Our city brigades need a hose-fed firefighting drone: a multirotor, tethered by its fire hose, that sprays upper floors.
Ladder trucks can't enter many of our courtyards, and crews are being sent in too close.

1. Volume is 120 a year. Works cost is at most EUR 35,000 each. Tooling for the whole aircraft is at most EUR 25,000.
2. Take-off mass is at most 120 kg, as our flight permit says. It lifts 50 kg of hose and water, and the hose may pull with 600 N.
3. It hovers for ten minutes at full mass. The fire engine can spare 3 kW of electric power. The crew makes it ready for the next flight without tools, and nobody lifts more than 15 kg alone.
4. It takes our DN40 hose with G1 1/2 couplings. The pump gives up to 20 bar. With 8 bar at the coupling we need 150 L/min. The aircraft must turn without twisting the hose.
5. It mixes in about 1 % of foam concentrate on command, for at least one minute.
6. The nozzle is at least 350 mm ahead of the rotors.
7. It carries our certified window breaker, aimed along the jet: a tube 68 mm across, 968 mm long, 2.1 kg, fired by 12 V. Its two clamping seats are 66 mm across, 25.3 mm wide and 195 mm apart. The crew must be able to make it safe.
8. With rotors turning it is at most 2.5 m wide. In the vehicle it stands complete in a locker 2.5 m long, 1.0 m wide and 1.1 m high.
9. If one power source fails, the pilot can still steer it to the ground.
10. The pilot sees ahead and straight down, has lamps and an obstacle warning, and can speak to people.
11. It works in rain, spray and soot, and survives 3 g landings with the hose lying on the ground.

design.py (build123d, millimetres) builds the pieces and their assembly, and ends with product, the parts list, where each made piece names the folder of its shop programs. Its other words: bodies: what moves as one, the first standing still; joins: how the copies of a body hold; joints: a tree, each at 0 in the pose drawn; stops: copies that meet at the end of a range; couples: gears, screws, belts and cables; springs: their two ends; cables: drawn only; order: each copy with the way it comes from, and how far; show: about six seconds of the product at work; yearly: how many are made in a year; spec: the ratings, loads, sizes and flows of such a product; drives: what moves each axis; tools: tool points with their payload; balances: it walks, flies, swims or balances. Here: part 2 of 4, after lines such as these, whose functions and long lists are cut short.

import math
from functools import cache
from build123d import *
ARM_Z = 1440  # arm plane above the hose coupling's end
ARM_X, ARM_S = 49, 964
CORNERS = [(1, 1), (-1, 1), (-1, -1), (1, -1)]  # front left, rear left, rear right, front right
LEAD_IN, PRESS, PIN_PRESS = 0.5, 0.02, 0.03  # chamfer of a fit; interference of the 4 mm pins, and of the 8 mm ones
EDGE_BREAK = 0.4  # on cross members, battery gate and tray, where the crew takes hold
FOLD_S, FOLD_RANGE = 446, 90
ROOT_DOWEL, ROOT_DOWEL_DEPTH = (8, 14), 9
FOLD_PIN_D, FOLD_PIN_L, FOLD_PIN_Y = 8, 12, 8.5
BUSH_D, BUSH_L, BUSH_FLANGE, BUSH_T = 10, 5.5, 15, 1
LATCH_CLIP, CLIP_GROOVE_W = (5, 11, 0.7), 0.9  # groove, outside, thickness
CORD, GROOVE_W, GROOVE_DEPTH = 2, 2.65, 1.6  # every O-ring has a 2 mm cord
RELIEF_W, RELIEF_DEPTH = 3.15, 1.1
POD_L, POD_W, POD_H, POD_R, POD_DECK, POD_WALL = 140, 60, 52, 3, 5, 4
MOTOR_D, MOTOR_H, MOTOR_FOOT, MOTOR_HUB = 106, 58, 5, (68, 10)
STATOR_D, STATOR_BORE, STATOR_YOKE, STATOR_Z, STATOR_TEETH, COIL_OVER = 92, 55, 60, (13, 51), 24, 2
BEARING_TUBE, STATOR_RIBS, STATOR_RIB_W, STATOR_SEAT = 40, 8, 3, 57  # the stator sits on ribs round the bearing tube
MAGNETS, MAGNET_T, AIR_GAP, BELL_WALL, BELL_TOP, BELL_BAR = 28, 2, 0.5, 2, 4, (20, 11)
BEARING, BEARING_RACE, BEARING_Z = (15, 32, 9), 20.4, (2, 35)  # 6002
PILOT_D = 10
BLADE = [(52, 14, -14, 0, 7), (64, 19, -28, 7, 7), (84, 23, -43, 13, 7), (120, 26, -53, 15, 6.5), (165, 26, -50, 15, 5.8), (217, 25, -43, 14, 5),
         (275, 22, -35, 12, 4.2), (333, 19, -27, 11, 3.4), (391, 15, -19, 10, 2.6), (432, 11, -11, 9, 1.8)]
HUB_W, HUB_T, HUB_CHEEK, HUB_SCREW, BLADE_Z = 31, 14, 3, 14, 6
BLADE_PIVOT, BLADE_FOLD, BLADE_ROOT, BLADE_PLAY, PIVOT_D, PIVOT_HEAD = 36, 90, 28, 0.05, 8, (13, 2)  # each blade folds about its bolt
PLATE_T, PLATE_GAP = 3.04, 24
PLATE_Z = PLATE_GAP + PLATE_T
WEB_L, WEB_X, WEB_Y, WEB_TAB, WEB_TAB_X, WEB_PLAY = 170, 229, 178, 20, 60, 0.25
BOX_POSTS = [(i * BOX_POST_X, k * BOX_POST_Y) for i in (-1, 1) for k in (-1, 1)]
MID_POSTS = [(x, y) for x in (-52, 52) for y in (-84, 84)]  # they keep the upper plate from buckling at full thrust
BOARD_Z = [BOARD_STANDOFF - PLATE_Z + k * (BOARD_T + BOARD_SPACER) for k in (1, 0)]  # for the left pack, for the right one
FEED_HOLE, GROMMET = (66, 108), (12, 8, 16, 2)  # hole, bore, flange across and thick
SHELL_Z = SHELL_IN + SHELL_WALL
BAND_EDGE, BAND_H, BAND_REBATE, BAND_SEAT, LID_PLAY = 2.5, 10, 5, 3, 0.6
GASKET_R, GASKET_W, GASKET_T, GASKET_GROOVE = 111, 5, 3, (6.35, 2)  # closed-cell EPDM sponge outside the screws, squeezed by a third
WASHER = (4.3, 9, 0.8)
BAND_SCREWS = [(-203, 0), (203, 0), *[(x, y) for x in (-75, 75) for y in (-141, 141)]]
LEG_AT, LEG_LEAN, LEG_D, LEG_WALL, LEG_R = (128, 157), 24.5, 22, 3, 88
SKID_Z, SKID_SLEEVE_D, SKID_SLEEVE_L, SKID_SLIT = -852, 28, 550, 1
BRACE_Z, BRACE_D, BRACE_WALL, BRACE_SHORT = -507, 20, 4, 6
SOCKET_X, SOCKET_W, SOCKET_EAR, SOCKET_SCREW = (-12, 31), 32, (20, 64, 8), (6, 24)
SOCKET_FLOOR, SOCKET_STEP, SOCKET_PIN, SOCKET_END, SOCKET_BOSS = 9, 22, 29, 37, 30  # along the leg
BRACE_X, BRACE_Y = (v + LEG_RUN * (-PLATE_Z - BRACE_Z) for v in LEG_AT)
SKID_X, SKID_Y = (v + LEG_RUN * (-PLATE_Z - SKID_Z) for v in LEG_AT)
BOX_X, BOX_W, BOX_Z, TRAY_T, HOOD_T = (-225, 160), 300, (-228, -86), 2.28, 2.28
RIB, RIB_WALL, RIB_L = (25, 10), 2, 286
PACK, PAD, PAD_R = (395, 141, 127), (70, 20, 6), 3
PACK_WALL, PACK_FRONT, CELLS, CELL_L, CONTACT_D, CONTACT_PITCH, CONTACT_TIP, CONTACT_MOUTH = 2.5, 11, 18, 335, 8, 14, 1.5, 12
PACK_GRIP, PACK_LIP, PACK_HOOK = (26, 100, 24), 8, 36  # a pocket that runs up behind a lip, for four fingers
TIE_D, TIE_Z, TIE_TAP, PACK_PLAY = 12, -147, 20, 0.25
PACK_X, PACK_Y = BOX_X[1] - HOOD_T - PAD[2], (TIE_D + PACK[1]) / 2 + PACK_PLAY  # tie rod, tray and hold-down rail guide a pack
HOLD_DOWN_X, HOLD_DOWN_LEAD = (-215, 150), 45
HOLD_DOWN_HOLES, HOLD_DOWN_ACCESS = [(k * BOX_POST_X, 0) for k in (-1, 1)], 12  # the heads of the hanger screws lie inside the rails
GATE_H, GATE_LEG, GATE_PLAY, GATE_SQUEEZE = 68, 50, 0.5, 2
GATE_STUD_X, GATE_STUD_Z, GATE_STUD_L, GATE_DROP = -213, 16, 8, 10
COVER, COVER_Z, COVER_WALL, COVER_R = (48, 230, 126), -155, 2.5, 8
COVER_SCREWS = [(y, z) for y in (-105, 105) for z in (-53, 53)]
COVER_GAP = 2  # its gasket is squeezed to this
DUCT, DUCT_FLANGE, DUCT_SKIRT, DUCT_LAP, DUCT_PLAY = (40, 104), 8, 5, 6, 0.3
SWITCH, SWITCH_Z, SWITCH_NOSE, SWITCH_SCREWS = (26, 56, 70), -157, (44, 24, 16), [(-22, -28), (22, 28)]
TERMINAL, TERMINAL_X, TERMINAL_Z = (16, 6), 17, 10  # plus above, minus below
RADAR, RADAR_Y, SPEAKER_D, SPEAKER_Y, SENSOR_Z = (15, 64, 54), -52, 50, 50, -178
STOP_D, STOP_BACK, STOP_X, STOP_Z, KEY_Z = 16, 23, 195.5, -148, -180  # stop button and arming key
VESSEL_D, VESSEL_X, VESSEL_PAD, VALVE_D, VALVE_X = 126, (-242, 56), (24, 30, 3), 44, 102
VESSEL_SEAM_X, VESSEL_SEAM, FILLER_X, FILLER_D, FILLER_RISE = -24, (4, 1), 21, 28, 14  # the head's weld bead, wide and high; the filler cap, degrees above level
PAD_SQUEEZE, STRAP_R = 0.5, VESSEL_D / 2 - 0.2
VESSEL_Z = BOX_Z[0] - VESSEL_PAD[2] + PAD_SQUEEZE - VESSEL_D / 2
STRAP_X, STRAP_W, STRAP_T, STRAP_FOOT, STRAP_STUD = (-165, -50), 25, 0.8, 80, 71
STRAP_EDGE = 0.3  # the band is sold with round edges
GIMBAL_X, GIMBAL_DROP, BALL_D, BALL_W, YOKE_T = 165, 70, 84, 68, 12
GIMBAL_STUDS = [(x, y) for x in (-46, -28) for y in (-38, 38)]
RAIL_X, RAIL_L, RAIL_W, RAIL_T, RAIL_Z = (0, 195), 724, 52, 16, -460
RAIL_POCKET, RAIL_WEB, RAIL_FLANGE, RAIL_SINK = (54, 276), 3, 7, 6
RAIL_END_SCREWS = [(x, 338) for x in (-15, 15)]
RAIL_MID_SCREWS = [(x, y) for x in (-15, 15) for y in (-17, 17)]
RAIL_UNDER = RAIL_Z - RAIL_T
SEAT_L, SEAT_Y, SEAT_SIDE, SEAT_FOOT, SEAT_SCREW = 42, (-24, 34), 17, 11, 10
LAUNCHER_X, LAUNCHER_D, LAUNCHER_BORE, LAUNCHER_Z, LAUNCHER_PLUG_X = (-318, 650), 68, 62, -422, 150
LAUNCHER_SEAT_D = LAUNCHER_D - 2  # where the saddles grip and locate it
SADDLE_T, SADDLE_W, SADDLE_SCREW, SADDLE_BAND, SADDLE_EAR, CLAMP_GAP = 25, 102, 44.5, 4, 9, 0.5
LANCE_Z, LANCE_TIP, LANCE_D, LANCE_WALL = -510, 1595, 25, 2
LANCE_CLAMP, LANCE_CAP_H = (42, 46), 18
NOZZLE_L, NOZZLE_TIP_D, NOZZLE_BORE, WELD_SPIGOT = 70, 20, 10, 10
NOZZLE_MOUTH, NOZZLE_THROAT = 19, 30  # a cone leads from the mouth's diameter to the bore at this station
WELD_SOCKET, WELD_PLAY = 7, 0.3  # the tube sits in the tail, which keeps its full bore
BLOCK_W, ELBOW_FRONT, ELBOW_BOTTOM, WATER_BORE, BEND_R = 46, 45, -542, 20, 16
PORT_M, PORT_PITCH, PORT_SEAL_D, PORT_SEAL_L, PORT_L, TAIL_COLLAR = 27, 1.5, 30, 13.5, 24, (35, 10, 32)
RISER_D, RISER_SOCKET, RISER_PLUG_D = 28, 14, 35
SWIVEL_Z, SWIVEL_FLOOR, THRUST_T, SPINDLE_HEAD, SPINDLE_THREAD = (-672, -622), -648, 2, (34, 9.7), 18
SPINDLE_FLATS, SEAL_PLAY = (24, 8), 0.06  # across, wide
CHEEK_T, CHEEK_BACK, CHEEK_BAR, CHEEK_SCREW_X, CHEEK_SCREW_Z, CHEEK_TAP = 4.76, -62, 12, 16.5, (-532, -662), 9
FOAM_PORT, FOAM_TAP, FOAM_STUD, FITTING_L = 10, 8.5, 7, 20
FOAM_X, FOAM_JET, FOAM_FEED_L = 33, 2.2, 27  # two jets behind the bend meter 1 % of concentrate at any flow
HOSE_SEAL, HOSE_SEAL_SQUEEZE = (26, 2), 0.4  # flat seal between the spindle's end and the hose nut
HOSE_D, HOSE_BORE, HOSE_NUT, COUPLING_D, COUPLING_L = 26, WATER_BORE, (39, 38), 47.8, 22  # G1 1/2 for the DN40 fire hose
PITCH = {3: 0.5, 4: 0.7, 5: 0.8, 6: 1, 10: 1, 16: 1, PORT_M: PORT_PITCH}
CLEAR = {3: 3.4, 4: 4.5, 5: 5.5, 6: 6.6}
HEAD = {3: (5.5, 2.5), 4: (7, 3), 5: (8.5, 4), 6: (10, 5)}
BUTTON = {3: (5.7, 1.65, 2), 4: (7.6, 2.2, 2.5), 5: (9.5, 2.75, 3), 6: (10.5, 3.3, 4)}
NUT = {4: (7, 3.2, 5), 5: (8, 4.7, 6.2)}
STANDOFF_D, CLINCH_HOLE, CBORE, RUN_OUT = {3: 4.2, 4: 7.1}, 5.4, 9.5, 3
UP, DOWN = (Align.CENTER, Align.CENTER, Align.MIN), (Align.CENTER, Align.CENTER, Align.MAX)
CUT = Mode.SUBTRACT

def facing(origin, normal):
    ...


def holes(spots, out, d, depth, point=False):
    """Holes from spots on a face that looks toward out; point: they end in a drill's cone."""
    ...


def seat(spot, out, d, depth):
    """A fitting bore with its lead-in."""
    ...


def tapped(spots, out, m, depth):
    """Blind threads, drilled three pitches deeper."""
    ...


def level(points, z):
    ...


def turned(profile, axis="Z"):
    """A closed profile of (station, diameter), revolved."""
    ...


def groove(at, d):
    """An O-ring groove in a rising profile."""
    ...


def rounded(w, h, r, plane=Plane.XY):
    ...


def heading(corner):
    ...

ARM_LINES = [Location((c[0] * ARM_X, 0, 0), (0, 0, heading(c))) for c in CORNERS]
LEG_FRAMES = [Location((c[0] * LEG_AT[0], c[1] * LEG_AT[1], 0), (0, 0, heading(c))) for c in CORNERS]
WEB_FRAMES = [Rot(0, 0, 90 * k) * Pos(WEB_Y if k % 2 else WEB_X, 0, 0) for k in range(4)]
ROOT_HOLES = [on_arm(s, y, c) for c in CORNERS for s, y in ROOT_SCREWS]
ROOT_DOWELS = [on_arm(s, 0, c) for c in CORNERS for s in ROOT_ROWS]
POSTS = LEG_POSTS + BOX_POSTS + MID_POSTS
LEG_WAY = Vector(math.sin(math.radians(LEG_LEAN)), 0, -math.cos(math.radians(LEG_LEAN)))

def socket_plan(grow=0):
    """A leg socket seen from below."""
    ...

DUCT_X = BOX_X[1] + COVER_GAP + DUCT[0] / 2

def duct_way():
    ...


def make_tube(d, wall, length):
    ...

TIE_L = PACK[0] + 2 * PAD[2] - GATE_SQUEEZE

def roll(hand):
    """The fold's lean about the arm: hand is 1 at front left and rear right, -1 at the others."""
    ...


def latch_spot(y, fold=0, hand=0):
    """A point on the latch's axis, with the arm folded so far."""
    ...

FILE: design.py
@cache
def make_motor_stator():
    with BuildPart() as stator:
        with BuildSketch(Plane.XY.offset(STATOR_Z[0])):
            Circle(STATOR_YOKE / 2)
            with PolarLocations(STATOR_D / 4 + 5, STATOR_TEETH):
                Rectangle(STATOR_D / 2 - 10.2, 4)
            Circle(STATOR_BORE / 2, mode=CUT)
        extrude(amount=STATOR_Z[1] - STATOR_Z[0])
    return stator.part


@cache
def make_motor_winding():
    """A coil on each tooth, joined by the ring of phase links."""
    low, high = STATOR_Z[0] - COIL_OVER, STATOR_Z[1] + COIL_OVER
    with BuildPart() as winding:
        with Locations((0, 0, low)), PolarLocations(37, STATOR_TEETH):
            Box(13, 7.4, high - low, align=UP)
        turned([(low, STATOR_SEAT + 1), (low, 64), (low + 2, 64), (low + 2, STATOR_SEAT + 1)])
        add(make_motor_stator(), mode=CUT)
    return winding.part


@cache
def make_motor_magnets():
    inside = STATOR_D / 2 + AIR_GAP
    with BuildPart() as ring:
        with BuildSketch(Plane.XY.offset(STATOR_Z[0])):
            Circle(MOTOR_D / 2 - BELL_WALL)
            Circle(inside + MAGNET_T, mode=CUT)
            with PolarLocations(inside + 1.5, MAGNETS):
                Rectangle(3, 8.5)
        extrude(amount=STATOR_Z[1] - STATOR_Z[0])
    return ring.part


@cache
def make_motor_bell():
    inside, hub = MOTOR_D - 2 * BELL_WALL, BEARING_Z[1] + BEARING[2]
    with BuildPart() as bell:
        turned([(MOTOR_FOOT + 1, inside), (MOTOR_FOOT + 1, MOTOR_D), (MOTOR_H - 1, MOTOR_D), (MOTOR_H, MOTOR_D - 2), (MOTOR_H, 0), (hub, 0), (hub, 20), (MOTOR_H - BELL_TOP, 20), (MOTOR_H - BELL_TOP, inside)])
        with BuildSketch(Plane.XY.offset(MOTOR_H - 1)):
            SlotCenterToCenter(2 * HUB_SCREW, BELL_BAR[0] + 2)
        extrude(amount=1 - BELL_BAR[1])
        holes([(0, 0, MOTOR_H)], (0, 0, 1), BEARING[0], MOTOR_H)
        holes([(-HUB_SCREW, 0, MOTOR_H), (HUB_SCREW, 0, MOTOR_H)], (0, 0, 1), 6, BELL_BAR[1])
    return bell.part


@cache
def make_motor_shaft():
    with BuildPart() as shaft:
        turned([(0.5, 0), (0.5, 19), (BEARING_Z[0], 19), (BEARING_Z[0], BEARING[0]), (MOTOR_H, BEARING[0]), (MOTOR_H, PILOT_D), (MOTOR_H + HUB_T, PILOT_D), (MOTOR_H + HUB_T + 1, PILOT_D - 2), (MOTOR_H + HUB_T + 1, 0)])
    return shaft.part


def make_bearing_ring(outer):
    inside, outside = (BEARING_RACE + 0.1, BEARING[1]) if outer else (BEARING[0], BEARING_RACE)
    return make_tube(outside, (outside - inside) / 2, BEARING[2])


def aerofoil(r, lead, trail, angle, thick, lift):
    """A cambered section at radius r; lift is -1 on a propeller that hangs under its motor. Those that fold over the motor stay above the root's underside."""
    chord, points = lead - trail, []
    for u, side in [(1, 1), (0.7, 1), (0.4, 1), (0.15, 1), (0.03, 1), (0, 0), (0.03, -1), (0.15, -1), (0.4, -1), (0.7, -1), (1, -1)]:
        y, half = lead - u * chord, 1.3 * thick * math.sqrt(u) * (1 - u) + 0.4 * u
        camber = 0.005 * angle * chord * u * (1 - u)
        points.append(Vector(r, y, lift * ((0.5 - u) * chord * math.tan(math.radians(angle)) + camber + side * half)))
    rise = Vector(0, 0, HUB_CHEEK + 0.3 - min(p.Z for p in points) if r < BLADE_PIVOT + MOTOR_D / 2 else BLADE_Z)
    points = [p + rise for p in points]
    return Wire([Edge.make_spline(points, parameters=list(range(len(points)))), Edge.make_line(points[-1], points[0])])


@cache
def make_propeller_blade(radius, lift, pitch=1):
    root, tip = BLADE[0][0], BLADE[-1][0]
    with BuildPart() as blade:
        with BuildSketch(Plane(origin=(BLADE_PIVOT, 0, HUB_CHEEK + BLADE_PLAY))):
            Circle(BLADE_ROOT / 2)
            Rectangle(root - BLADE_PIVOT + 2, BLADE_ROOT, align=(Align.MIN, Align.CENTER))
            Circle(PIVOT_D / 2 + BLADE_PLAY, mode=CUT)
        extrude(amount=HUB_T - 2 * (HUB_CHEEK + BLADE_PLAY))
        add(Solid.make_loft([aerofoil(root + (r - root) * (radius - root) / (tip - root), lead, trail, pitch * angle, thick, lift) for r, lead, trail, angle, thick in BLADE]))
    return blade.part


@cache
def make_propeller_hub():
    """Two jaws, each with the bolt on which a blade turns stiffly; their floors stop the folded blades."""
    with BuildPart() as hub:
        with BuildSketch():
            SlotCenterToCenter(2 * BLADE_PIVOT, HUB_W)
        extrude(amount=HUB_T)
        with Locations((0, 0, HUB_CHEEK)), PolarLocations(BLADE_PIVOT - BLADE_ROOT / 2 - BLADE_PLAY, 2):
            Box(BLADE_PIVOT, HUB_W, HUB_T - 2 * HUB_CHEEK, align=(Align.MIN, Align.CENTER, Align.MIN), mode=CUT)
        with PolarLocations(BLADE_PIVOT, 2):
            Cylinder(PIVOT_D / 2, HUB_T, align=UP)
        with Locations((0, 0, HUB_T)), PolarLocations(BLADE_PIVOT, 2):
            Cylinder(PIVOT_HEAD[0] / 2, PIVOT_HEAD[1], align=UP)
        holes([(0, 0, HUB_T)], (0, 0, 1), PILOT_D + 0.05, HUB_T)
        holes([(-HUB_SCREW, 0, HUB_T), (HUB_SCREW, 0, HUB_T)], (0, 0, 1), CLEAR[6], HUB_T)
    return hub.part


# ---------------------------------------------------------------- landing gear
def leg_way(sx):
    return LEG_WAY.rotate(Axis.Z, heading((sx, 1)))


def leg_point(sx, along):
    """A point on a left leg's centre line, counted from the lower plate."""
    return Vector(sx * LEG_AT[0], LEG_AT[1], -PLATE_Z) + leg_way(sx) * along


def leg_across(sx):
    return Vector(0, 1, 0).rotate(Axis.Z, heading((sx, 1)))


@cache
def make_skid_loop():
    with BuildPart() as loop:
        with BuildLine() as path:
            FilletPolyline(leg_point(-1, SOCKET_FLOOR), (-SKID_X, SKID_Y, SKID_Z), (SKID_X, SKID_Y, SKID_Z), leg_point(1, SOCKET_FLOOR), radius=LEG_R)
        with BuildSketch(facing(leg_point(-1, SOCKET_FLOOR), leg_way(-1))):
            Circle(LEG_D / 2)
            Circle(LEG_D / 2 - LEG_WALL, mode=CUT)
        sweep(path=path.wire())
        for sx in (-1, 1):
            holes([leg_point(sx, SOCKET_PIN) + leg_across(sx) * LEG_D], leg_across(sx), 6, 2 * LEG_D)
    return loop.part


BRACE_HOLES = [x + k * SEAT_SCREW for x in RAIL_X for k in (-1, 1)]


@cache
def make_skid_brace(side):
    """Coped to the legs at both ends; side is 1 for the left one, and -1 for the right one, which is turned end for end."""
    with BuildPart() as brace:
        turned([(-BRACE_X, BRACE_D - 2 * BRACE_WALL), (-BRACE_X, BRACE_D), (BRACE_X, BRACE_D), (BRACE_X, BRACE_D - 2 * BRACE_WALL)], "X")
        for sx in (-1, 1):
            holes([Vector(sx * BRACE_X, 0, 0) - leg_way(sx) * LEG_D], leg_way(sx) * -1, LEG_D, 2 * LEG_D)
            with Locations((sx * BRACE_X, 0, 0)):
                Box(2 * BRACE_SHORT, 2 * BRACE_D, 2 * BRACE_D, mode=CUT)
        holes([(side * x, 0, BRACE_D) for x in BRACE_HOLES], (0, 0, 1), CLEAR[5], 2 * BRACE_D)
    return brace.part


@cache
def make_skid_sleeve():
    """A slit profile that is opened over the skid and glued."""
    with BuildPart() as sleeve:
        add(make_tube(SKID_SLEEVE_D, (SKID_SLEEVE_D - LEG_D) / 2, SKID_SLEEVE_L))
        Box(SKID_SLEEVE_D, SKID_SLIT, SKID_SLEEVE_L, align=(Align.MIN, Align.CENTER, Align.MIN), mode=CUT)
    return sleeve.part


SOCKET_H, SOCKET_BORE = 41, LEG_D + 0.2


@cache
def make_leg_socket():
    """Bolts under the lower plate; x is the way that its leg leans."""
    with BuildPart() as socket:
        extrude(socket_plan(), -SOCKET_H)
        with Locations(*[(0, k * SOCKET_W, -SOCKET_EAR[2]) for k in (-1, 1)]):
            Box(3 * SOCKET_W, SOCKET_W, SOCKET_H, align=DOWN, mode=CUT)
        with Locations(facing(LEG_WAY * SOCKET_STEP, LEG_WAY)):
            Cylinder(2 * SOCKET_W, SOCKET_H, align=UP, mode=CUT)
            Cylinder(SOCKET_BOSS / 2, SOCKET_END - SOCKET_STEP, align=UP)
        seat(LEG_WAY * SOCKET_END, LEG_WAY, SOCKET_BORE, SOCKET_END - SOCKET_FLOOR)
        holes([LEG_WAY * SOCKET_PIN + Vector(0, SOCKET_W, 0)], (0, 1, 0), 6, 2 * SOCKET_W)
        holes([(SOCKET_SCREW[0], k * SOCKET_SCREW[1], 0) for k in (-1, 1)], (0, 0, 1), CLEAR[6], SOCKET_EAR[2])
    return socket.part


# ---------------------------------------------------------------- battery box
def channel(w, h, t, plane):
    """The section of a U, w wide and h high outside, standing on the plane's origin."""
    with BuildSketch() as section:
        RectangleRounded(w, 2 * h, 2 * t, align=(Align.CENTER, Align.MIN))
        with Locations((0, t)):
            RectangleRounded(w - 2 * t, 2 * h, t, align=(Align.CENTER, Align.MIN), mode=CUT)
        Rectangle(w, h, align=(Align.CENTER, Align.MIN), mode=Mode.INTERSECT)
    return plane * section.sketch.face()


BOX_L, BOX_H, HOOD_W = BOX_X[1] - BOX_X[0], BOX_Z[1] - BOX_Z[0], BOX_W - 2 * TRAY_T
STRAP_STUDS = [(x, k * STRAP_STUD) for x in STRAP_X for k in (-1, 1)]
CAMERA_STUDS = [(GIMBAL_X + x, y) for x, y in GIMBAL_STUDS]
WALL_NUTS = [(y, COVER_Z + z) for y, z in COVER_SCREWS] + [(k * PACK_Y + y, SWITCH_Z + z) for k in (1, -1) for y, z in SWITCH_SCREWS]
GATE_STUDS = [(GATE_STUD_X, TIE_Z + k * GATE_STUD_Z) for k in (-1, 1)]
DRAIN_D = 12


@cache
def make_box_tray():
    """Floor and sides; the drains let a key reach the hanger screws."""
    with BuildPart() as tray:
        extrude(channel(BOX_W, BOX_H, TRAY_T, Plane.YZ.offset(BOX_X[0])), BOX_L, dir=(1, 0, 0))
        holes(level(BOX_POSTS, TRAY_T), (0, 0, 1), DRAIN_D, TRAY_T)
        holes(level(STRAP_STUDS + CAMERA_STUDS, TRAY_T), (0, 0, 1), 5, TRAY_T)
        holes([(x, BOX_W / 2, z - BOX_Z[0]) for x, z in GATE_STUDS], (0, 1, 0), STANDOFF_D[4], BOX_W)
    return tray.part


HOOD_H, HOOD_NOTCH = BOX_H - TRAY_T, 2.5


@cache
def make_box_hood():
    """Roof and front wall in one, welded between the tray's sides; the roof's top is z = 0."""
    with BuildPart() as hood:
        with BuildSketch(Plane.XZ) as section:
            Polygon((BOX_X[0], 0), (BOX_X[0], -HOOD_T), (BOX_X[1] - HOOD_T, -HOOD_T), (BOX_X[1] - HOOD_T, -HOOD_H), (BOX_X[1], -HOOD_H), (BOX_X[1], 0), align=None)
            fillet(section.vertices().sort_by_distance((BOX_X[1], 0, 0))[0], 2 * HOOD_T)
            fillet(section.vertices().sort_by_distance((BOX_X[1] - HOOD_T, -HOOD_T, 0))[0], HOOD_T)
        extrude(amount=HOOD_W / 2, both=True)
        chamfer(hood.edges().filter_by(Axis.X).group_by(Axis.Z)[0], HOOD_NOTCH)
        holes(level(BOX_POSTS, 0), (0, 0, 1), CLEAR[6], HOOD_T)
        holes([(BOX_X[1], y, z - BOX_Z[1]) for y, z in WALL_NUTS], (1, 0, 0), CLINCH_HOLE, HOOD_T)
        holes([(BOX_X[1], 0, TIE_Z - BOX_Z[1])], (1, 0, 0), CLEAR[6], HOOD_T)
        for k in (-1, 1):
            extrude(rounded(SWITCH_NOSE[0] + 2, SWITCH_NOSE[1] + 2, 4, Plane.YZ.shift_origin((0, k * PACK_Y, SWITCH_Z - BOX_Z[1])).offset(BOX_X[1])), -HOOD_T, mode=CUT)
    return hood.part


@cache
def make_roof_rib():
    with BuildPart() as rib:
        Box(RIB[0], RIB_L, RIB[1])
        Box(RIB[0] - 2 * RIB_WALL, RIB_L, RIB[1] - 2 * RIB_WALL, mode=CUT)
    return rib.part

@cache
def make_hold_down():
    """Under the roof, it carries the box on two hanger screws and keeps a pack from lifting; its rear end is bevelled to lead the pack in."""
    with BuildPart() as rail:
        with BuildSketch(Plane.YZ.offset(HOLD_DOWN_X[1])):
            Rectangle(*RIB)
            Rectangle(RIB[0] - 2 * RIB_WALL, RIB[1] - 2 * RIB_WALL, mode=CUT)
        extrude(amount=-BOX_L)
        split(bisect_by=facing((HOLD_DOWN_X[0], 0, 0), Vector(1, 0, 0).rotate(Axis.Y, -HOLD_DOWN_LEAD)))
        holes(level(HOLD_DOWN_HOLES, RIB[1] / 2), (0, 0, 1), CLEAR[6], RIB_WALL)
        holes(level(HOLD_DOWN_HOLES, -RIB[1] / 2), (0, 0, -1), HOLD_DOWN_ACCESS, RIB_WALL)
    return rail.part


GATE_X, GATE_W = BOX_X[1] - 2 * HOOD_T - TIE_L, BOX_W + 2 * (GATE_PLAY + HOOD_T)


def gate_hooks():
    """The bayonet slots of one leg; x runs forward from the gate's outer face, y up."""
    w = STANDOFF_D[4] + GATE_PLAY
    with BuildSketch() as slots:
        with Locations(*[(x - GATE_X, z - TIE_Z - GATE_DROP / 2) for x, z in GATE_STUDS]):
            SlotCenterToCenter(GATE_DROP, w, rotation=90)
        with Locations(*[(x - GATE_X, z - TIE_Z - GATE_DROP) for x, z in GATE_STUDS]):
            Rectangle(GATE_LEG, w, align=(Align.MIN, Align.CENTER))
    return slots.sketch


@cache
def make_battery_gate():
    """Hooks on four studs and presses both packs home; the thumb screw seats it on the tie rod. z runs forward from its outer face."""
    with BuildPart() as gate:
        extrude(channel(GATE_W, GATE_LEG, HOOD_T, Plane.XZ), GATE_H / 2, both=True)
        extrude(Plane.ZY * gate_hooks(), GATE_W, both=True, mode=CUT)
        holes([(0, 0, HOOD_T)], (0, 0, 1), CLEAR[6], HOOD_T)
    return gate.part


@cache
def make_pad(size):
    with BuildPart() as pad:
        extrude(rounded(size[0], size[1], PAD_R), size[2])
    return pad.part


PLUG_Z, PACK_ROOM = SWITCH_Z - BOX_Z[0] - TRAY_T, (PACK[0] - PACK_FRONT - PACK_GRIP[0] - PACK_WALL, PACK[1] - 2 * PACK_WALL, PACK[2] - 2 * PACK_WALL)
PACK_SOCKETS = [(0, k * CONTACT_PITCH, PLUG_Z) for k in (-1, 0, 1)]  # minus, plus, minus, as on the switch: they match either way up
PACK_CORNER, GUARD_L, CONTACT_L, NOSE_PLAY = 6, 14, 14, 1.5  # a pack stops on its pads, clear of the switch
PACK_RECESS = SWITCH_NOSE[2] + NOSE_PLAY - HOOD_T - PAD[2]
FROM_FRONT = (Align.MAX, Align.CENTER, Align.MIN)


@cache
def make_battery_case():
    """Its plug face is x = 0, its underside z = 0."""
    with BuildPart() as case:
        Box(*PACK, align=FROM_FRONT)
        fillet(case.edges(), PACK_CORNER)
        with Locations((-PACK_FRONT, 0, PACK_WALL)):
            Box(*PACK_ROOM, align=FROM_FRONT, mode=CUT)
        with Locations((0, 0, PLUG_Z)):
            Box(2 * PACK_RECESS, SWITCH_NOSE[0] + 2 * NOSE_PLAY, SWITCH_NOSE[1] + 2 * NOSE_PLAY, mode=CUT)
        with Locations((-PACK[0], 0, PACK_GRIP[2])):
            Box(2 * PACK_GRIP[0], *PACK_GRIP[1:], mode=CUT)
        with Locations((PACK_GRIP[0] - PACK[0], 0, PACK_GRIP[2])):
            Box(PACK_GRIP[0] - PACK_LIP, PACK_GRIP[1], PACK_HOOK, align=FROM_FRONT, mode=CUT)
        with Locations(*[facing((-PACK_RECESS, y, z), (1, 0, 0)) for _, y, z in PACK_SOCKETS]):
            Cone(CONTACT_D / 2 + 0.2, CONTACT_MOUTH / 2, PACK_FRONT - PACK_RECESS, align=DOWN, mode=CUT)
    return case.part


@cache
def make_cell_stack():
    """Pouch cells side by side."""
    with BuildPart() as stack:
        with Locations((CELL_L - PACK_FRONT - PACK_ROOM[0], 0, PACK_WALL)):
            Box(CELL_L, *PACK_ROOM[1:], align=FROM_FRONT)
            with Locations((0, 0, -PACK_ROOM[2] + 4), (0, 0, PACK_ROOM[2] - 4)), GridLocations(0, PACK_ROOM[1] / CELLS, 1, CELLS - 1):
                Box(CELL_L, 1, PACK_ROOM[2], align=FROM_FRONT, mode=CUT)
    return stack.part


@cache
def make_pack_guard():
    """Protection and balancer, potted, with the pack's sockets."""
    with BuildPart() as guard:
        with Locations((-PACK_FRONT, 0, PACK_WALL)):
            Box(GUARD_L, *PACK_ROOM[1:], align=FROM_FRONT)
        holes(PACK_SOCKETS, (1, 0, 0), CONTACT_D + 0.1, PACK_FRONT + GUARD_L - 2)
    return guard.part


@cache
def make_power_switch():
    """Blind-mate socket, fuse, shunt and solid-state switch of one pack, with two keyed terminals on one side; x runs forward from the wall."""
    with BuildPart() as switch:
        extrude(rounded(*SWITCH[1:], 3, Plane.YZ), SWITCH[0])
        extrude(rounded(*SWITCH_NOSE[:2], 4, Plane.YZ), -SWITCH_NOSE[2])
        chamfer(switch.edges().group_by(Axis.X)[0], CONTACT_TIP)
        with Locations(*[facing((TERMINAL_X, -SWITCH[1] / 2, pole * TERMINAL_Z), (0, -1, 0)) for pole in (1, -1)]):
            Cylinder(TERMINAL[0] / 2, TERMINAL[1], align=UP)
        holes([(SWITCH[0], y, z) for y, z in SWITCH_SCREWS], (1, 0, 0), CLEAR[4], SWITCH[0])
    return switch.part


COVER_SEAT, DROP_Y, COVER_TOP = 4, 68, COVER_Z + COVER[2] / 2


def cover_ring():
    return rounded(*COVER[1:], COVER_R) - rounded(COVER[1] - 2 * GASKET_W, COVER[2] - 2 * GASKET_W, COVER_R - GASKET_W)


@cache
def make_cover_gasket():
    with BuildPart() as gasket:
        extrude(cover_ring(), GASKET_T)
    return gasket.part


@cache
def make_front_cover():
    """Radome over switches, radar and loudspeaker. It slides on last, under the duct's skirt, and its cable slots drain it; x runs forward from the wall."""
    depth, w, h = COVER
    with BuildPart() as cover:
        extrude(rounded(w, h, COVER_R, Plane.YZ), depth)
        extrude(rounded(w - 2 * COVER_WALL, h - 2 * COVER_WALL, COVER_R - COVER_WALL, Plane.YZ), depth - COVER_WALL, mode=CUT)
        with BuildSketch(Plane.YZ), Locations(*COVER_SCREWS):
            RectangleRounded(16, 16, 6)
        extrude(amount=depth - 1)
        extrude(Plane.YZ * cover_ring(), COVER_GAP, dir=(1, 0, 0), mode=CUT)
        Box(COVER_GAP + DUCT[0] + DUCT_PLAY, DUCT[1] + 2 * DUCT_PLAY, h, align=(Align.MIN, Align.CENTER, Align.MIN), mode=CUT)
        holes([(depth, y, z) for y, z in COVER_SCREWS], (1, 0, 0), CLEAR[4], depth)
        holes([(depth, y, z) for y, z in COVER_SCREWS], (1, 0, 0), CBORE, depth - COVER_SEAT)
        with Locations((depth, SPEAKER_Y, SENSOR_Z - COVER_Z)):
            with Locations(*[(0, 0, z) for z in range(-12, 13, 6)]):
                Box(2 * COVER_WALL, 30, 2.5, mode=CUT)
        holes([(STOP_X - BOX_X[1], w / 2, z - COVER_Z) for z in (STOP_Z, KEY_Z)], (0, 1, 0), STOP_D + 0.2, COVER_WALL)
        with Locations((0, 0, -h / 2), (0, DROP_Y, -h / 2)):
            Box(32, 10, 2 * COVER_WALL, mode=CUT)
    return cover.part


@cache
def make_cable_duct():
    """Closed on all four sides; it is bonded under the shell and reaches into the front cover."""
    with BuildPart() as duct:
        with Locations((DUCT_X, 0, -SHELL_Z)):
            Box(*DUCT, DUCT_LAP - COVER_TOP - SHELL_Z, align=DOWN)
            Box(DUCT[0] + 2 * DUCT_FLANGE, DUCT[1] + 2 * DUCT_FLANGE, COVER_WALL, align=DOWN)
        with Locations((DUCT_X - DUCT[0] / 2, 0, COVER_TOP + DUCT_PLAY)):
            Box(DUCT[0] + DUCT_SKIRT, DUCT[1] + 2 * DUCT_SKIRT, COVER_WALL, align=(Align.MIN, Align.CENTER, Align.MIN))
        extrude(duct_way(), COVER_Z, mode=CUT)
    return duct.part


@cache
def make_speaker():
    with BuildPart() as speaker:
        turned([(-RADAR[0], 0), (-RADAR[0], 30), (-10, SPEAKER_D), (0, SPEAKER_D), (0, SPEAKER_D - 6), (-6, 14), (-4, 0)])
    return speaker.part


@cache
def make_stop_button():
    with BuildPart() as button:
        turned([(-STOP_BACK, 0), (-STOP_BACK, STOP_D), (0, STOP_D), (0, STOP_D + 4), (2, STOP_D + 4), (2, 12), (5, 12), (5, 22), (9, 20), (10, 0)])
    return button.part


@cache
def make_arming_switch():
    with BuildPart() as switch:
        turned([(-STOP_BACK, 0), (-STOP_BACK, STOP_D), (0, STOP_D), (0, STOP_D + 4), (2, STOP_D + 4), (3, STOP_D), (3, 0)])
        Box(2, 7, 8, mode=CUT)
    return switch.part


@cache
def make_stop_nut():
    with BuildPart() as nut:
        with BuildSketch():
            RegularPolygon(9.5, 6, major_radius=False, rotation=30)
            Circle(STOP_D / 2, mode=CUT)
        extrude(amount=3)
    return nut.part


@cache
def make_vessel():
    """A bladder tank: water from the elbow squeezes the concentrate out of a bag"""
    with BuildPart() as vessel:
        with Locations(Location((FILLER_X, 0, 0), (90 - FILLER_RISE, 0, 0))):
            Cylinder(FILLER_D / 2, VESSEL_D / 2 + 3, align=UP)
        turned([(VESSEL_SEAM_X - VESSEL_SEAM[0] / 2, VESSEL_D - 1), (VESSEL_SEAM_X, VESSEL_D + 2 * VESSEL_SEAM[1]), (VESSEL_SEAM_X + VESSEL_SEAM[0] / 2, VESSEL_D - 1)], "X")
        for wall, mode in ((0, Mode.ADD), (1.5, CUT)):
            with BuildSketch() as half:
                Polygon((VESSEL_X[0] + wall, 0), (VESSEL_X[1] - 8 - wall, 0), (VESSEL_X[1] - 8 - wall, VESSEL_D / 2 - wall), (VESSEL_X[0] + wall, VESSEL_D / 2 - wall), align=None)
                fillet(half.vertices().group_by(Axis.Y)[-1].sort_by(Axis.X)[0], 36 - wall)
                fillet(half.vertices().sort_by_distance((VESSEL_X[1], VESSEL_D / 2, 0))[0], 46 - wall)
            revolve(axis=Axis.X, mode=mode)
        turned([(VESSEL_X[1] - 9, 0), (VESSEL_X[1] - 9, 34), (VESSEL_X[1], 34), (VESSEL_X[1], 0)], "X")
        holes([(VESSEL_X[1], 0, 0)], (1, 0, 0), 20, 12)
    return vessel.part


@cache
def make_vessel_valve():
    with BuildPart() as valve:
        turned([(VESSEL_X[1] - 8, 0), (VESSEL_X[1] - 8, 20), (VESSEL_X[1], 20), (VESSEL_X[1], VALVE_D), (VALVE_X - 3, VALVE_D), (VALVE_X, VALVE_D - 6), (VALVE_X, 0)], "X")
    return valve.part


STRAP_LEG = BOX_Z[0] - VESSEL_Z


@cache
def make_vessel_strap():
    """A thin band about the vessel's axis, a little tight; with its feet bolted down it presses the vessel into its pad."""
    r, t = STRAP_R, STRAP_T
    with BuildPart() as strap:
        with BuildSketch(Plane.YZ) as section:
            with BuildLine():
                for k in (-1, 1):
                    Polyline((k * r, 0), (k * r, STRAP_LEG), (k * STRAP_FOOT, STRAP_LEG), (k * STRAP_FOOT, STRAP_LEG - t), (k * (r + t), STRAP_LEG - t), (k * (r + t), 0))
                CenterArc((0, 0), r, 180, 180)
                CenterArc((0, 0), r + t, 180, 180)
            make_face()
            fillet([section.vertices().sort_by_distance((k * r, STRAP_LEG, 0))[0] for k in (-1, 1)], 2 * t)
            fillet([section.vertices().sort_by_distance((k * (r + t), STRAP_LEG - t, 0))[0] for k in (-1, 1)], t)
        extrude(amount=STRAP_W / 2, both=True)
        fillet([e for side in strap.faces().filter_by(Axis.X) for e in side.edges() if abs(e.center().Y) < STRAP_FOOT - t], STRAP_EDGE)
        holes([(0, k * STRAP_STUD, STRAP_LEG) for k in (-1, 1)], (0, 0, 1), CLEAR[5], t)
    return strap.part


@cache
def make_gimbal_base():
    with BuildPart() as base:
        extrude(rounded(82, 92, 10, Plane(origin=(-11, 0, 0))), -3)
        Cylinder(26, 16, align=DOWN)
        holes(level(GIMBAL_STUDS, 0), (0, 0, 1), CLEAR[5], 3)
        holes([(0, 0, -16)], (0, 0, -1), 20, 10)
    return base.part


@cache
def make_gimbal_yoke():
    with BuildPart() as yoke:
        turned([(-6, 0), (-6, 19.9), (-16.1, 19.9), (-16.1, 52), (-25, 52), (-25, 0)])
        with Locations((0, 0, -17)):
            Box(30, BALL_W + 2 * YOKE_T, 8, align=DOWN)
        for k in (-1, 1):
            with BuildSketch(Plane.XZ.offset(k * (BALL_W / 2 + 0.1))):
                with Locations((0, -GIMBAL_DROP)):
                    Circle(24)
                    Rectangle(30, GIMBAL_DROP - 17, align=(Align.CENTER, Align.MIN))
            extrude(amount=k * YOKE_T)
        holes([(0, BALL_W / 2 + 8, -GIMBAL_DROP)], (0, 1, 0), 20, BALL_W + 16)
    return yoke.part


@cache
def make_gimbal_ball():
    with BuildPart() as ball:
        Sphere(BALL_D / 2)
        Box(BALL_D, BALL_W, BALL_D, mode=Mode.INTERSECT)
        Cylinder(9.95, BALL_W + 14, rotation=(90, 0, 0))
        holes([(BALL_D / 2, 0, 0)], (1, 0, 0), 40, 8)
        holes([(BALL_D / 2, 0, 0)], (1, 0, 0), 26, 11)
    return ball.part


# ---------------------------------------------------------------- payload rack
RAIL_SUNK = RAIL_MID_SCREWS + [(x, k * y) for x, y in RAIL_END_SCREWS for k in (-1, 1)]


def rail_pocket(k):
    return rounded(RAIL_W - 2 * RAIL_FLANGE, RAIL_POCKET[1] - RAIL_POCKET[0], 8, Plane(origin=(0, k * sum(RAIL_POCKET) / 2, -RAIL_T)))


@cache
def make_cross_member():
    with BuildPart() as rail:
        with BuildSketch():
            SlotOverall(RAIL_L, RAIL_W, rotation=90)
        extrude(amount=-RAIL_T)
        for k in (-1, 1):
            extrude(rail_pocket(k), RAIL_T - RAIL_WEB, mode=CUT)
        chamfer(rail.edges().group_by(Axis.Z)[0] + rail.edges().group_by(Axis.Z)[-1], EDGE_BREAK)
        holes(level(RAIL_SUNK, 0), (0, 0, 1), CLEAR[5], RAIL_T)
        holes(level(RAIL_SUNK, 0), (0, 0, 1), CBORE, RAIL_SINK)
        holes([(0, k * SADDLE_SCREW, 0) for k in (-1, 1)], (0, 0, 1), 5, RAIL_T)
    return rail.part


SEAT_H, SEAT_TAP = RAIL_UNDER - BRACE_Z, 12


def seat_section():
    with BuildSketch() as section:
        Polygon((-SEAT_FOOT, 3), (SEAT_FOOT, 3), (SEAT_Y[1], SEAT_H - SEAT_SIDE), (SEAT_Y[1], SEAT_H), (SEAT_Y[0], SEAT_H), (SEAT_Y[0], SEAT_H - SEAT_SIDE), align=None)
        Circle(BRACE_D / 2, mode=CUT)
    return section.sketch.face()


@cache
def make_rail_seat():
    """Sits on a brace, about whose axis it is drawn, and carries one end of a cross member."""
    with BuildPart() as block:
        extrude(Plane.YZ * seat_section(), SEAT_L / 2, both=True)
        tapped([(x, y - BRACE_Y, SEAT_H) for x, y in RAIL_END_SCREWS], (0, 0, 1), 5, SEAT_TAP)
        tapped([(k * SEAT_SCREW, 0, 0) for k in (-1, 1)], (0, 0, -1), 5, BRACE_D / 2 + SEAT_TAP)
    return block.part


def clamp_section(d, w, h, band=None):
    """Half a tube clamp over the tube's axis; with a band it is a strap with ears h high."""
    with BuildSketch() as section:
        Rectangle(w, h, align=(Align.CENTER, Align.MIN))
        if band:
            Circle(d / 2 + band)
            fillet(section.vertices().filter_by_position(Axis.Y, h - 0.1, h + 0.1).sort_by(Axis.X)[1:3], 3.5)
        with Locations((0, CLAMP_GAP)):
            Rectangle(w, w, align=(Align.CENTER, Align.MAX), mode=CUT)
        Circle(d / 2, mode=CUT)
    return section.sketch.face()


CLAMPS = {  # section, length, screws, hole
    "launcher saddle": ((LAUNCHER_SEAT_D, SADDLE_W, LAUNCHER_Z - RAIL_Z), SADDLE_T, [(0, -SADDLE_SCREW), (0, SADDLE_SCREW)], CLEAR[5]),
    "launcher strap": ((LAUNCHER_SEAT_D, SADDLE_W, SADDLE_EAR, SADDLE_BAND), SADDLE_T, [(0, -SADDLE_SCREW), (0, SADDLE_SCREW)], CLEAR[5]),
    "lance saddle": ((LANCE_D, LANCE_CLAMP[1], RAIL_UNDER - LANCE_Z), LANCE_CLAMP[0], RAIL_MID_SCREWS, CLEAR[5]),
    "lance cap": ((LANCE_D, LANCE_CLAMP[1], LANCE_CAP_H), LANCE_CLAMP[0], RAIL_MID_SCREWS, 5)}


@cache
def make_clamp(kind):
    section, length, screws, hole = CLAMPS[kind]
    with BuildPart() as clamp:
        extrude(Plane.YZ * clamp_section(*section), length / 2, both=True)
        holes(level(screws, section[1]), (0, 0, 1), hole, section[1])
    return clamp.part


@cache
def make_window_breaker():
    x, half = LAUNCHER_X[0], SADDLE_T / 2 + 0.15
    seats = [point for at in RAIL_X for point in ((at - half, LAUNCHER_D), (at - half, LAUNCHER_SEAT_D), (at + half, LAUNCHER_SEAT_D), (at + half, LAUNCHER_D))]
    with BuildPart() as unit:
        turned([(x, 0), (x, 72), (x + 2, 77), (x + 10, 77), (x + 10, 86), (x + 39, 86), (x + 39, 77), (x + 56, 77), (x + 58, LAUNCHER_D), *seats,
                (LAUNCHER_X[1], LAUNCHER_D), (LAUNCHER_X[1], LAUNCHER_BORE), (x + 30, LAUNCHER_BORE), (x + 30, 0)], "X")
        with Locations(Plane.YZ.offset(x + 10)), PolarLocations(45, 4):
            Box(11, 18, 29, align=UP)
        with Locations(facing((LAUNCHER_PLUG_X, LAUNCHER_D / 2 - 2, 0), (0, 1, 0))):
            Cylinder(6, 8, align=UP)
    return unit.part


# ---------------------------------------------------------------- water path
HALF_BLOCK = BLOCK_W / 2
ELBOW_TOP, ELBOW_LOW, ELBOW_TAP = RAIL_UNDER - LANCE_Z, ELBOW_BOTTOM - LANCE_Z, 12
PORT_DEPTH, PORT_FLOOR = PORT_L + 2.5, ELBOW_FRONT - BEND_R


def cheek_threads(z):
    for side in (1, -1):
        tapped([(k * CHEEK_SCREW_X, side * HALF_BLOCK, z) for k in (-1, 1)], (0, side, 0), 5, CHEEK_TAP)


@cache
def make_elbow_block():
    """Turns the water from the riser into the lance through a swept bend; the origin is where their axes cross.

    The rear port, outside the bend, feeds the foam tank. The side port returns concentrate round the lance's tail, where the pressure is lower.
    """
    with BuildPart() as elbow:
        with Locations((-HALF_BLOCK, 0, ELBOW_LOW)):
            Box(HALF_BLOCK + ELBOW_FRONT, BLOCK_W, ELBOW_TOP - ELBOW_LOW, align=(Align.MIN, Align.CENTER, Align.MIN))
        seat((0, 0, ELBOW_LOW), (0, 0, -1), RISER_D, RISER_SOCKET)
        with BuildLine(Plane.XZ) as bend:
            Line((0, ELBOW_LOW), (0, -BEND_R))
            CenterArc((BEND_R, -BEND_R), BEND_R, 180, -90)
        with BuildSketch(Plane.XY.offset(ELBOW_LOW)) as bore:
            Circle(WATER_BORE / 2)
        sweep(bore.sketch, bend.line, mode=CUT)
        seat((ELBOW_FRONT, 0, 0), (1, 0, 0), PORT_SEAL_D, PORT_SEAL_L)
        holes([(ELBOW_FRONT, 0, 0)], (1, 0, 0), PORT_M, PORT_DEPTH)
        holes([(ELBOW_FRONT, 0, 0)], (1, 0, 0), PORT_M - PORT_PITCH, PORT_FLOOR)
        tapped([(-HALF_BLOCK, 0, 0)], (-1, 0, 0), FOAM_PORT, FOAM_TAP)
        holes([(-HALF_BLOCK, 0, 0)], (-1, 0, 0), FOAM_PORT - PITCH[FOAM_PORT], FOAM_FEED_L)
        holes([(FOAM_X, HALF_BLOCK, 0)], (0, 1, 0), FOAM_PORT, HALF_BLOCK)
        tapped(level(RAIL_MID_SCREWS, ELBOW_TOP), (0, 0, 1), 5, ELBOW_TAP)
        cheek_threads(CHEEK_SCREW_Z[0] - LANCE_Z)
    return elbow.part


SWIVEL_H, SWIVEL_ROOM = SWIVEL_Z[1] - SWIVEL_Z[0], SWIVEL_Z[1] - SWIVEL_FLOOR


@cache
def make_swivel_body():
    with BuildPart() as body:
        Box(BLOCK_W, BLOCK_W, SWIVEL_H, align=UP)
        seat((0, 0, SWIVEL_H), (0, 0, 1), RISER_PLUG_D, SWIVEL_ROOM)
        seat((0, 0, SWIVEL_H - SWIVEL_ROOM), (0, 0, 1), RISER_D, SWIVEL_H)
        cheek_threads(CHEEK_SCREW_Z[1] - SWIVEL_Z[0])
    return body.part


RISER_FOOT = SWIVEL_Z[1] - RISER_SOCKET
RISER_L = ELBOW_BOTTOM + RISER_SOCKET - RISER_FOOT
PLUG_D, SHANK_D = RISER_PLUG_D - SEAL_PLAY, RISER_D - SEAL_PLAY
RISER_PROFILE = [(0, PLUG_D - 1), (LEAD_IN, PLUG_D), *groove(6, PLUG_D), (RISER_SOCKET, PLUG_D), (RISER_SOCKET, RISER_PLUG_D + 4), (RISER_SOCKET + 3, RISER_PLUG_D + 4), (RISER_SOCKET + 3, SHANK_D),
                 *groove(RISER_L - 6, SHANK_D), (RISER_L - LEAD_IN, SHANK_D), (RISER_L, SHANK_D - 1)]
SPINDLE_NECK = SWIVEL_FLOOR + THRUST_T - SWIVEL_Z[0] + SPINDLE_FLATS[1] + 2
SPINDLE_PROFILE = [(-SPINDLE_NECK - SPINDLE_THREAD, PORT_M - 2), (1 - SPINDLE_NECK - SPINDLE_THREAD, PORT_M), (-SPINDLE_NECK - RELIEF_W, PORT_M), (-SPINDLE_NECK - RELIEF_W, PORT_M - 2 * RELIEF_DEPTH), (-SPINDLE_NECK, PORT_M - 2 * RELIEF_DEPTH),
                   (-SPINDLE_NECK, SHANK_D), *groove(-12, SHANK_D), (0, SHANK_D), (0, SPINDLE_HEAD[0]), (SPINDLE_HEAD[1], SPINDLE_HEAD[0])]
TAIL_SEAL_D, WELD_D = PORT_SEAL_D - SEAL_PLAY, LANCE_D - 2 * LANCE_WALL - WELD_PLAY
TAIL_PROFILE = [(-PORT_L, PORT_M - 2), (1 - PORT_L, PORT_M), (-PORT_SEAL_L, PORT_M), (-PORT_SEAL_L, PORT_M - 2 * RELIEF_DEPTH), (RELIEF_W - PORT_SEAL_L, PORT_M - 2 * RELIEF_DEPTH), (RELIEF_W - PORT_SEAL_L, TAIL_SEAL_D),
                *groove(-5, TAIL_SEAL_D), (0, TAIL_SEAL_D), (0, TAIL_COLLAR[0]), (TAIL_COLLAR[1], TAIL_COLLAR[0])]
NOZZLE_PROFILE = [(-WELD_SPIGOT, WELD_D), (0, WELD_D), (0, LANCE_D), (15, LANCE_D), (NOZZLE_L - 1, NOZZLE_TIP_D), (NOZZLE_L, NOZZLE_TIP_D - 2)]


def bored(profile, axis="Z", bore=WATER_BORE):
    with BuildPart() as piece:
        turned([(profile[0][0], bore), *profile, (profile[-1][0], bore)], axis)
    return piece.part


@cache
def make_riser():
    """Shut in between elbow and swivel, with an O-ring in each."""
    return bored(RISER_PROFILE)


@cache
def make_swivel_spindle():
    """Its head rides on the thrust washer and carries the hose; a spanner holds its flats while the hose is screwed on."""
    with BuildPart() as spindle:
        add(bored(SPINDLE_PROFILE))
        with Locations(*[(k * (SPINDLE_FLATS[0] + 10) / 2, 0, 1 - SPINDLE_NECK) for k in (-1, 1)]):
            Box(10, RISER_D, SPINDLE_FLATS[1], align=UP, mode=CUT)
    return spindle.part


def make_thrust_washer():
    return make_tube(SPINDLE_HEAD[0] + 0.5, (SPINDLE_HEAD[0] - RISER_D) / 2, THRUST_T)


@cache
def make_lance_tail():
    with BuildPart() as tail:
        add(bored(TAIL_PROFILE, "X"))
        seat((TAIL_COLLAR[1], 0, 0), (1, 0, 0), LANCE_D + WELD_PLAY, WELD_SOCKET)
        with Locations(*[(0, 0, k * (TAIL_COLLAR[2] / 2 + 5)) for k in (-1, 1)]):
            Box(TAIL_COLLAR[1], TAIL_COLLAR[0], 10, align=(Align.MIN, Align.CENTER, Align.CENTER), mode=CUT)
        holes([(FOAM_X - ELBOW_FRONT, 0, PORT_M / 2)], (0, 0, 1), FOAM_JET, PORT_M)
    return tail.part


@cache
def make_nozzle():
    with BuildPart() as nozzle:
        turned([(-WELD_SPIGOT, NOZZLE_MOUTH), *NOZZLE_PROFILE, (NOZZLE_L, NOZZLE_BORE), (NOZZLE_THROAT, NOZZLE_BORE)], "X")
    return nozzle.part


@cache
def make_hanger_cheek():
    """Takes the hose's weight from the swivel up to the elbow; its y is the aircraft's height."""
    top, front = RAIL_UNDER - 2, HALF_BLOCK
    with BuildPart() as cheek:
        with BuildSketch() as plan:
            Polygon((front, top), (CHEEK_BACK, top), (CHEEK_BACK, SWIVEL_Z[1] - 8), (-front, SWIVEL_Z[0]), (front, SWIVEL_Z[0]), align=None)
            fillet(plan.vertices().sort_by_distance((CHEEK_BACK, SWIVEL_Z[1], 0))[0], 40)
            fillet(plan.vertices().group_by(Axis.Y)[0] + plan.vertices().group_by(Axis.Y)[-1], 3)
            with Locations(((CHEEK_BACK + front) / 2, (ELBOW_BOTTOM + SWIVEL_Z[1]) / 2)):
                RectangleRounded(front - CHEEK_BACK - 2 * CHEEK_BAR, ELBOW_BOTTOM - SWIVEL_Z[1], 8, mode=CUT)
            with Locations(((CHEEK_BACK + CHEEK_BAR - front) / 2, (top + ELBOW_BOTTOM) / 2)):
                RectangleRounded(-front - CHEEK_BACK - CHEEK_BAR, top - ELBOW_BOTTOM - 2 * CHEEK_BAR, 8, mode=CUT)
            with Locations(*[(k * CHEEK_SCREW_X, z) for k in (-1, 1) for z in CHEEK_SCREW_Z]):
                Circle(CLEAR[5] / 2, mode=CUT)
        extrude(amount=CHEEK_T)
    return cheek.part


@cache
def make_foam_fitting():
    with BuildPart() as fitting:
        turned([(-FOAM_STUD, 4), (-FOAM_STUD, FOAM_PORT), (0, FOAM_PORT), (0, 14), (16, 14), (16, 11), (FITTING_L, 11), (FITTING_L, 4)])
    return fitting.part


HOSE_TOP = SWIVEL_FLOOR + THRUST_T - SPINDLE_NECK
HOSE_L = ARM_Z + HOSE_TOP
HOSE_SEAT = SPINDLE_THREAD + HOSE_SEAL[1] - HOSE_SEAL_SQUEEZE


def make_hose_seal():
    return make_tube(HOSE_SEAL[0], (HOSE_SEAL[0] - WATER_BORE) / 2, HOSE_SEAL[1])


@cache
def make_hose_nut():
    """The crimped end of the lead hose, set with thread locker against the swivel's drag; z = 0 is its face."""
    with BuildPart() as nut:
        turned([(0, PORT_M), (0, HOSE_NUT[0] - 6), (-18, HOSE_NUT[0] - 6), (-21, HOSE_NUT[0]), (3 - HOSE_NUT[1], HOSE_NUT[0]), (-HOSE_NUT[1], HOSE_NUT[0] - 6), (-HOSE_NUT[1], HOSE_D), (-24, HOSE_D),
                (-24, WATER_BORE), (-HOSE_SEAT, WATER_BORE), (-HOSE_SEAT, PORT_M)])
    return nut.part


@cache
def make_lead_hose():
    with BuildPart() as hose:
        turned([(-24, HOSE_BORE), (-24, HOSE_D), (COUPLING_L + 8 - HOSE_L, HOSE_D), (COUPLING_L - HOSE_L, COUPLING_D), (1 - HOSE_L, COUPLING_D), (-HOSE_L, COUPLING_D - 2), (-HOSE_L, 38), (COUPLING_L - 6 - HOSE_L, 38), (COUPLING_L + 4 - HOSE_L, HOSE_BORE)])
    return hose.part


# ---------------------------------------------------------------- standard parts
def shank(m, length):
    return [(-length, 0), (-length, 0.8 * m), (0.1 * m - length, m), (0, m)]


def key_socket(z, flats, depth):
    with BuildSketch(Plane.XY.offset(z)) as socket:
        RegularPolygon(flats / 2, 6, major_radius=False)
    extrude(socket.sketch, -depth, mode=CUT)


@cache
def make_cap_screw(m, length):
    with BuildPart() as screw:
        turned([*shank(m, length), (0, HEAD[m][0]), (0.9 * m, HEAD[m][0]), (m, 0.9 * HEAD[m][0]), (m, 0)])
        key_socket(m, HEAD[m][1], 0.55 * m)
    return screw.part


@cache
def make_button_screw(m, length):
    d, h, key = BUTTON[m]
    with BuildPart() as screw:
        turned([*shank(m, length), (0, d), (0.15 * h, d), (0.4 * h, 0.9 * d), (h, 0.45 * d), (h, 0)])
        key_socket(h, key, 0.6 * h)
    return screw.part


@cache
def make_thumb_screw():
    with BuildPart() as screw:
        turned([*shank(6, 20), (0, 24), (5, 24), (5, 0)])
    return screw.part


@cache
def make_lock_nut(m):
    flats, h, top = NUT[m]
    with BuildPart() as nut:
        with BuildSketch():
            RegularPolygon(flats / 2, 6, major_radius=False)
        extrude(amount=h)
        Cone(0.5 * flats, 0.4 * flats, top, align=UP)
        holes([(0, 0, top)], (0, 0, 1), m, top)
    return nut.part


@cache
def make_clinch_nut():
    with BuildPart() as nut:
        turned([(-0.9, 4), (-0.9, CLINCH_HOLE), (0, CLINCH_HOLE), (0, 7.9), (2, 7.9), (2, 4)])
    return nut.part


@cache
def make_insert():
    with BuildPart() as insert:
        turned([(-6, 4), (-6, 5), (0, 5), (0, 4)])
    return insert.part


def make_standoff(m, length):
    return make_tube(STANDOFF_D[m], (STANDOFF_D[m] - m) / 2, length)


@cache
def make_pin(d, length):
    with BuildPart() as pin:
        Cylinder(d / 2, length, align=UP)
        chamfer(pin.edges().filter_by(GeomType.CIRCLE), 0.1 * d)
    return pin.part


@cache
def make_stud(m, length, tip=0.6):
    with BuildPart() as stud:
        Cylinder(m / 2, length, align=UP)
        chamfer(stud.edges().sort_by(Axis.Z)[-1], tip)
    return stud.part


@cache
def make_set_screw(m, length):
    with BuildPart() as screw:
        turned([*shank(m, length), (0, 0)])
        key_socket(0, m / 2, 0.6 * m)
    return screw.part

@cache
def make_spring_pin(d, length):
    with BuildPart() as pin:
        turned([(0, 0.6 * d), (0, 0.8 * d), (-0.22 * d, d), (0.22 * d - length, d), (-length, 0.8 * d), (-length, 0.6 * d)])
        with Locations((0, -d / 2, 0)):
            Box(0.12 * d, d, length, align=DOWN, mode=CUT)
    return pin.part


@cache
def make_latch_clip():
    groove_d, outside, t = LATCH_CLIP
    with BuildPart() as clip:
        add(make_tube(outside, (outside - groove_d) / 2, t))
        Box(outside, 0.83 * groove_d, t, align=(Align.MIN, Align.CENTER, Align.MIN), mode=CUT)
    return clip.part


@cache
def make_fold_bush():
    with BuildPart() as bush:
        turned([(BUSH_T - BUSH_L, FOLD_PIN_D + 0.04), (BUSH_T - BUSH_L, BUSH_D - 0.9), (BUSH_T - BUSH_L + 0.8, BUSH_D), (0, BUSH_D), (0, BUSH_FLANGE), (BUSH_T, BUSH_FLANGE), (BUSH_T, FOLD_PIN_D + 0.04)])
    return bush.part


@cache
def make_grommet():
    hole, bore, flange, lip = GROMMET
    with BuildPart() as grommet:
        turned([(-lip, bore), (-lip, flange), (0, flange), (0, hole), (PLATE_T, hole), (PLATE_T, flange), (PLATE_T + lip, flange), (PLATE_T + lip, bore)])
        fillet([e for e in grommet.edges().filter_by(GeomType.CIRCLE) if e.radius > hole / 2 + 1], 0.4 * lip)
        fillet([e for e in grommet.edges().filter_by(GeomType.CIRCLE) if e.radius < bore / 2 + 1], 0.2 * lip)
    return grommet.part


@cache
def make_o_ring(bore):
    with BuildPart() as ring:
        Torus((bore + CORD) / 2, CORD / 2)
    return ring.part


# ---------------------------------------------------------------- where every copy stands, about the body's centre
CENTRE = Pos(0, 0, ARM_Z)
OVER, HALF_TURN = Rot(180, 0, 0), Rot(0, 0, 180)
AHEAD = Plane.YZ.location  # z forward, x across, y up
HANDS = [sx * sy for sx, sy in CORNERS]
FOLDS = [line * Pos(FOLD_S, 0, 0) for line in ARM_LINES]
LEANING = [fold * Rot(roll(hand), 0, 0) for fold, hand in zip(FOLDS, HANDS)]
HALVES = [line * Pos(ARM_S, 0, 0) * turn for line in ARM_LINES for turn in (Pos(), OVER)]  # upper, lower of each arm
STATORS = [half * Pos(0, 0, POD_H) for half in HALVES]
ROTORS = [Pos(foot.position) * (OVER if k % 2 else Rot(0, 0, 90)) for k, foot in enumerate(STATORS)]
BLADE_PLACES = [Pos(0, 0, MOTOR_H) * turn for turn in (Pos(), HALF_TURN)]
SIDES = [Pos(), HALF_TURN]  # left and right gear
SEATS = [Pos(x, k * BRACE_Y, BRACE_Z) * turn for k, turn in zip((1, -1), SIDES) for x in RAIL_X]
SOCKETS = [Pos(0, 0, -PLATE_Z) * frame for frame in LEG_FRAMES]
NOSE_FRAME = Pos(WEB_X + PLATE_T / 2, 0, 0) * AHEAD
BOARDS = [Pos(0, 0, z) for z in BOARD_Z]
PACKS = [Pos(PACK_X, k * PACK_Y, BOX_Z[0] + TRAY_T) for k in (1, -1)]
SWITCHES = [Pos(BOX_X[1], PACK_Y, SWITCH_Z), Pos(BOX_X[1], -PACK_Y, SWITCH_Z) * OVER]  # each in line with its pack, its terminals inward
WEB_FACES = [frame * Pos(PLATE_T / 2, 0, 0) * AHEAD for frame in WEB_FRAMES]  # nose, left, tail, right
LATCHES = [lean * Plane(origin=latch_spot(0), x_dir=(0, 0, -1), z_dir=(0, 1, 0)).location for lean in LEANING]
GATE = Pos(GATE_X, 0, TIE_Z) * AHEAD
GIMBAL = Pos(GIMBAL_X, 0, BOX_Z[0])
WALL_IN, COVER_IN = BOX_X[1] - HOOD_T, BOX_X[1] + COVER[0] - COVER_WALL
SPINDLE_Z, DOWEL_TOP = SWIVEL_FLOOR + THRUST_T, PLATE_GAP - ROOT_DOWEL_DEPTH + ROOT_DOWEL[1]


def stood(spots, out=(0, 0, 1)):
    return [facing(spot, out).location for spot in spots]


def each(frames, places):
    return [frame * place for frame in frames for place in places]


def both_sides(x, y):
    return stood([(x, y, 0)], (0, 1, 0)) + stood([(x, -y, 0)], (0, -1, 0))


DOWNWARD, FORWARD, AFT = (0, 0, -1), (1, 0, 0), (-1, 0, 0)
AT = {
    "Lower plate": [Pos(0, 0, -PLATE_Z)], "Upper plate": [Pos(0, 0, PLATE_GAP)],
    "Frame web": each(WEB_FRAMES, [Pos(-PLATE_T / 2, 0, 0) * AHEAD]),
    "Frame post": stood(level(POSTS, -PLATE_GAP)), "Post screw": stood(level(POSTS, PLATE_Z)), "Lower post screw": stood(level(MID_POSTS, -PLATE_Z), DOWNWARD),
    "Upper root dowel": stood(level(ROOT_DOWELS, DOWEL_TOP)), "Lower root dowel": stood(level(ROOT_DOWELS, -DOWEL_TOP), DOWNWARD),
    "Root fork A": FOLDS[::2], "Root fork B": FOLDS[1::2],
    "Upper root screw": stood(level(ROOT_HOLES, PLATE_Z)), "Lower root screw": stood(level(ROOT_HOLES, -PLATE_Z), DOWNWARD),
    "Upper shell": [Pos()], "Lower shell": [OVER],
    "Hatch standoff": stood(level(BAND_SCREWS, PLATE_GAP)), "Lid gasket": [Pos(0, 0, SHELL_Z)], "Lid band": [Pos(0, 0, SHELL_Z)],
    "Lid": [Pos(0, 0, SHELL_Z + BAND_REBATE)], "Hatch washer": stood(level(BAND_SCREWS, SHELL_Z + BAND_SEAT)), "Hatch screw": stood(level(BAND_SCREWS, SHELL_Z + BAND_SEAT + WASHER[2])),
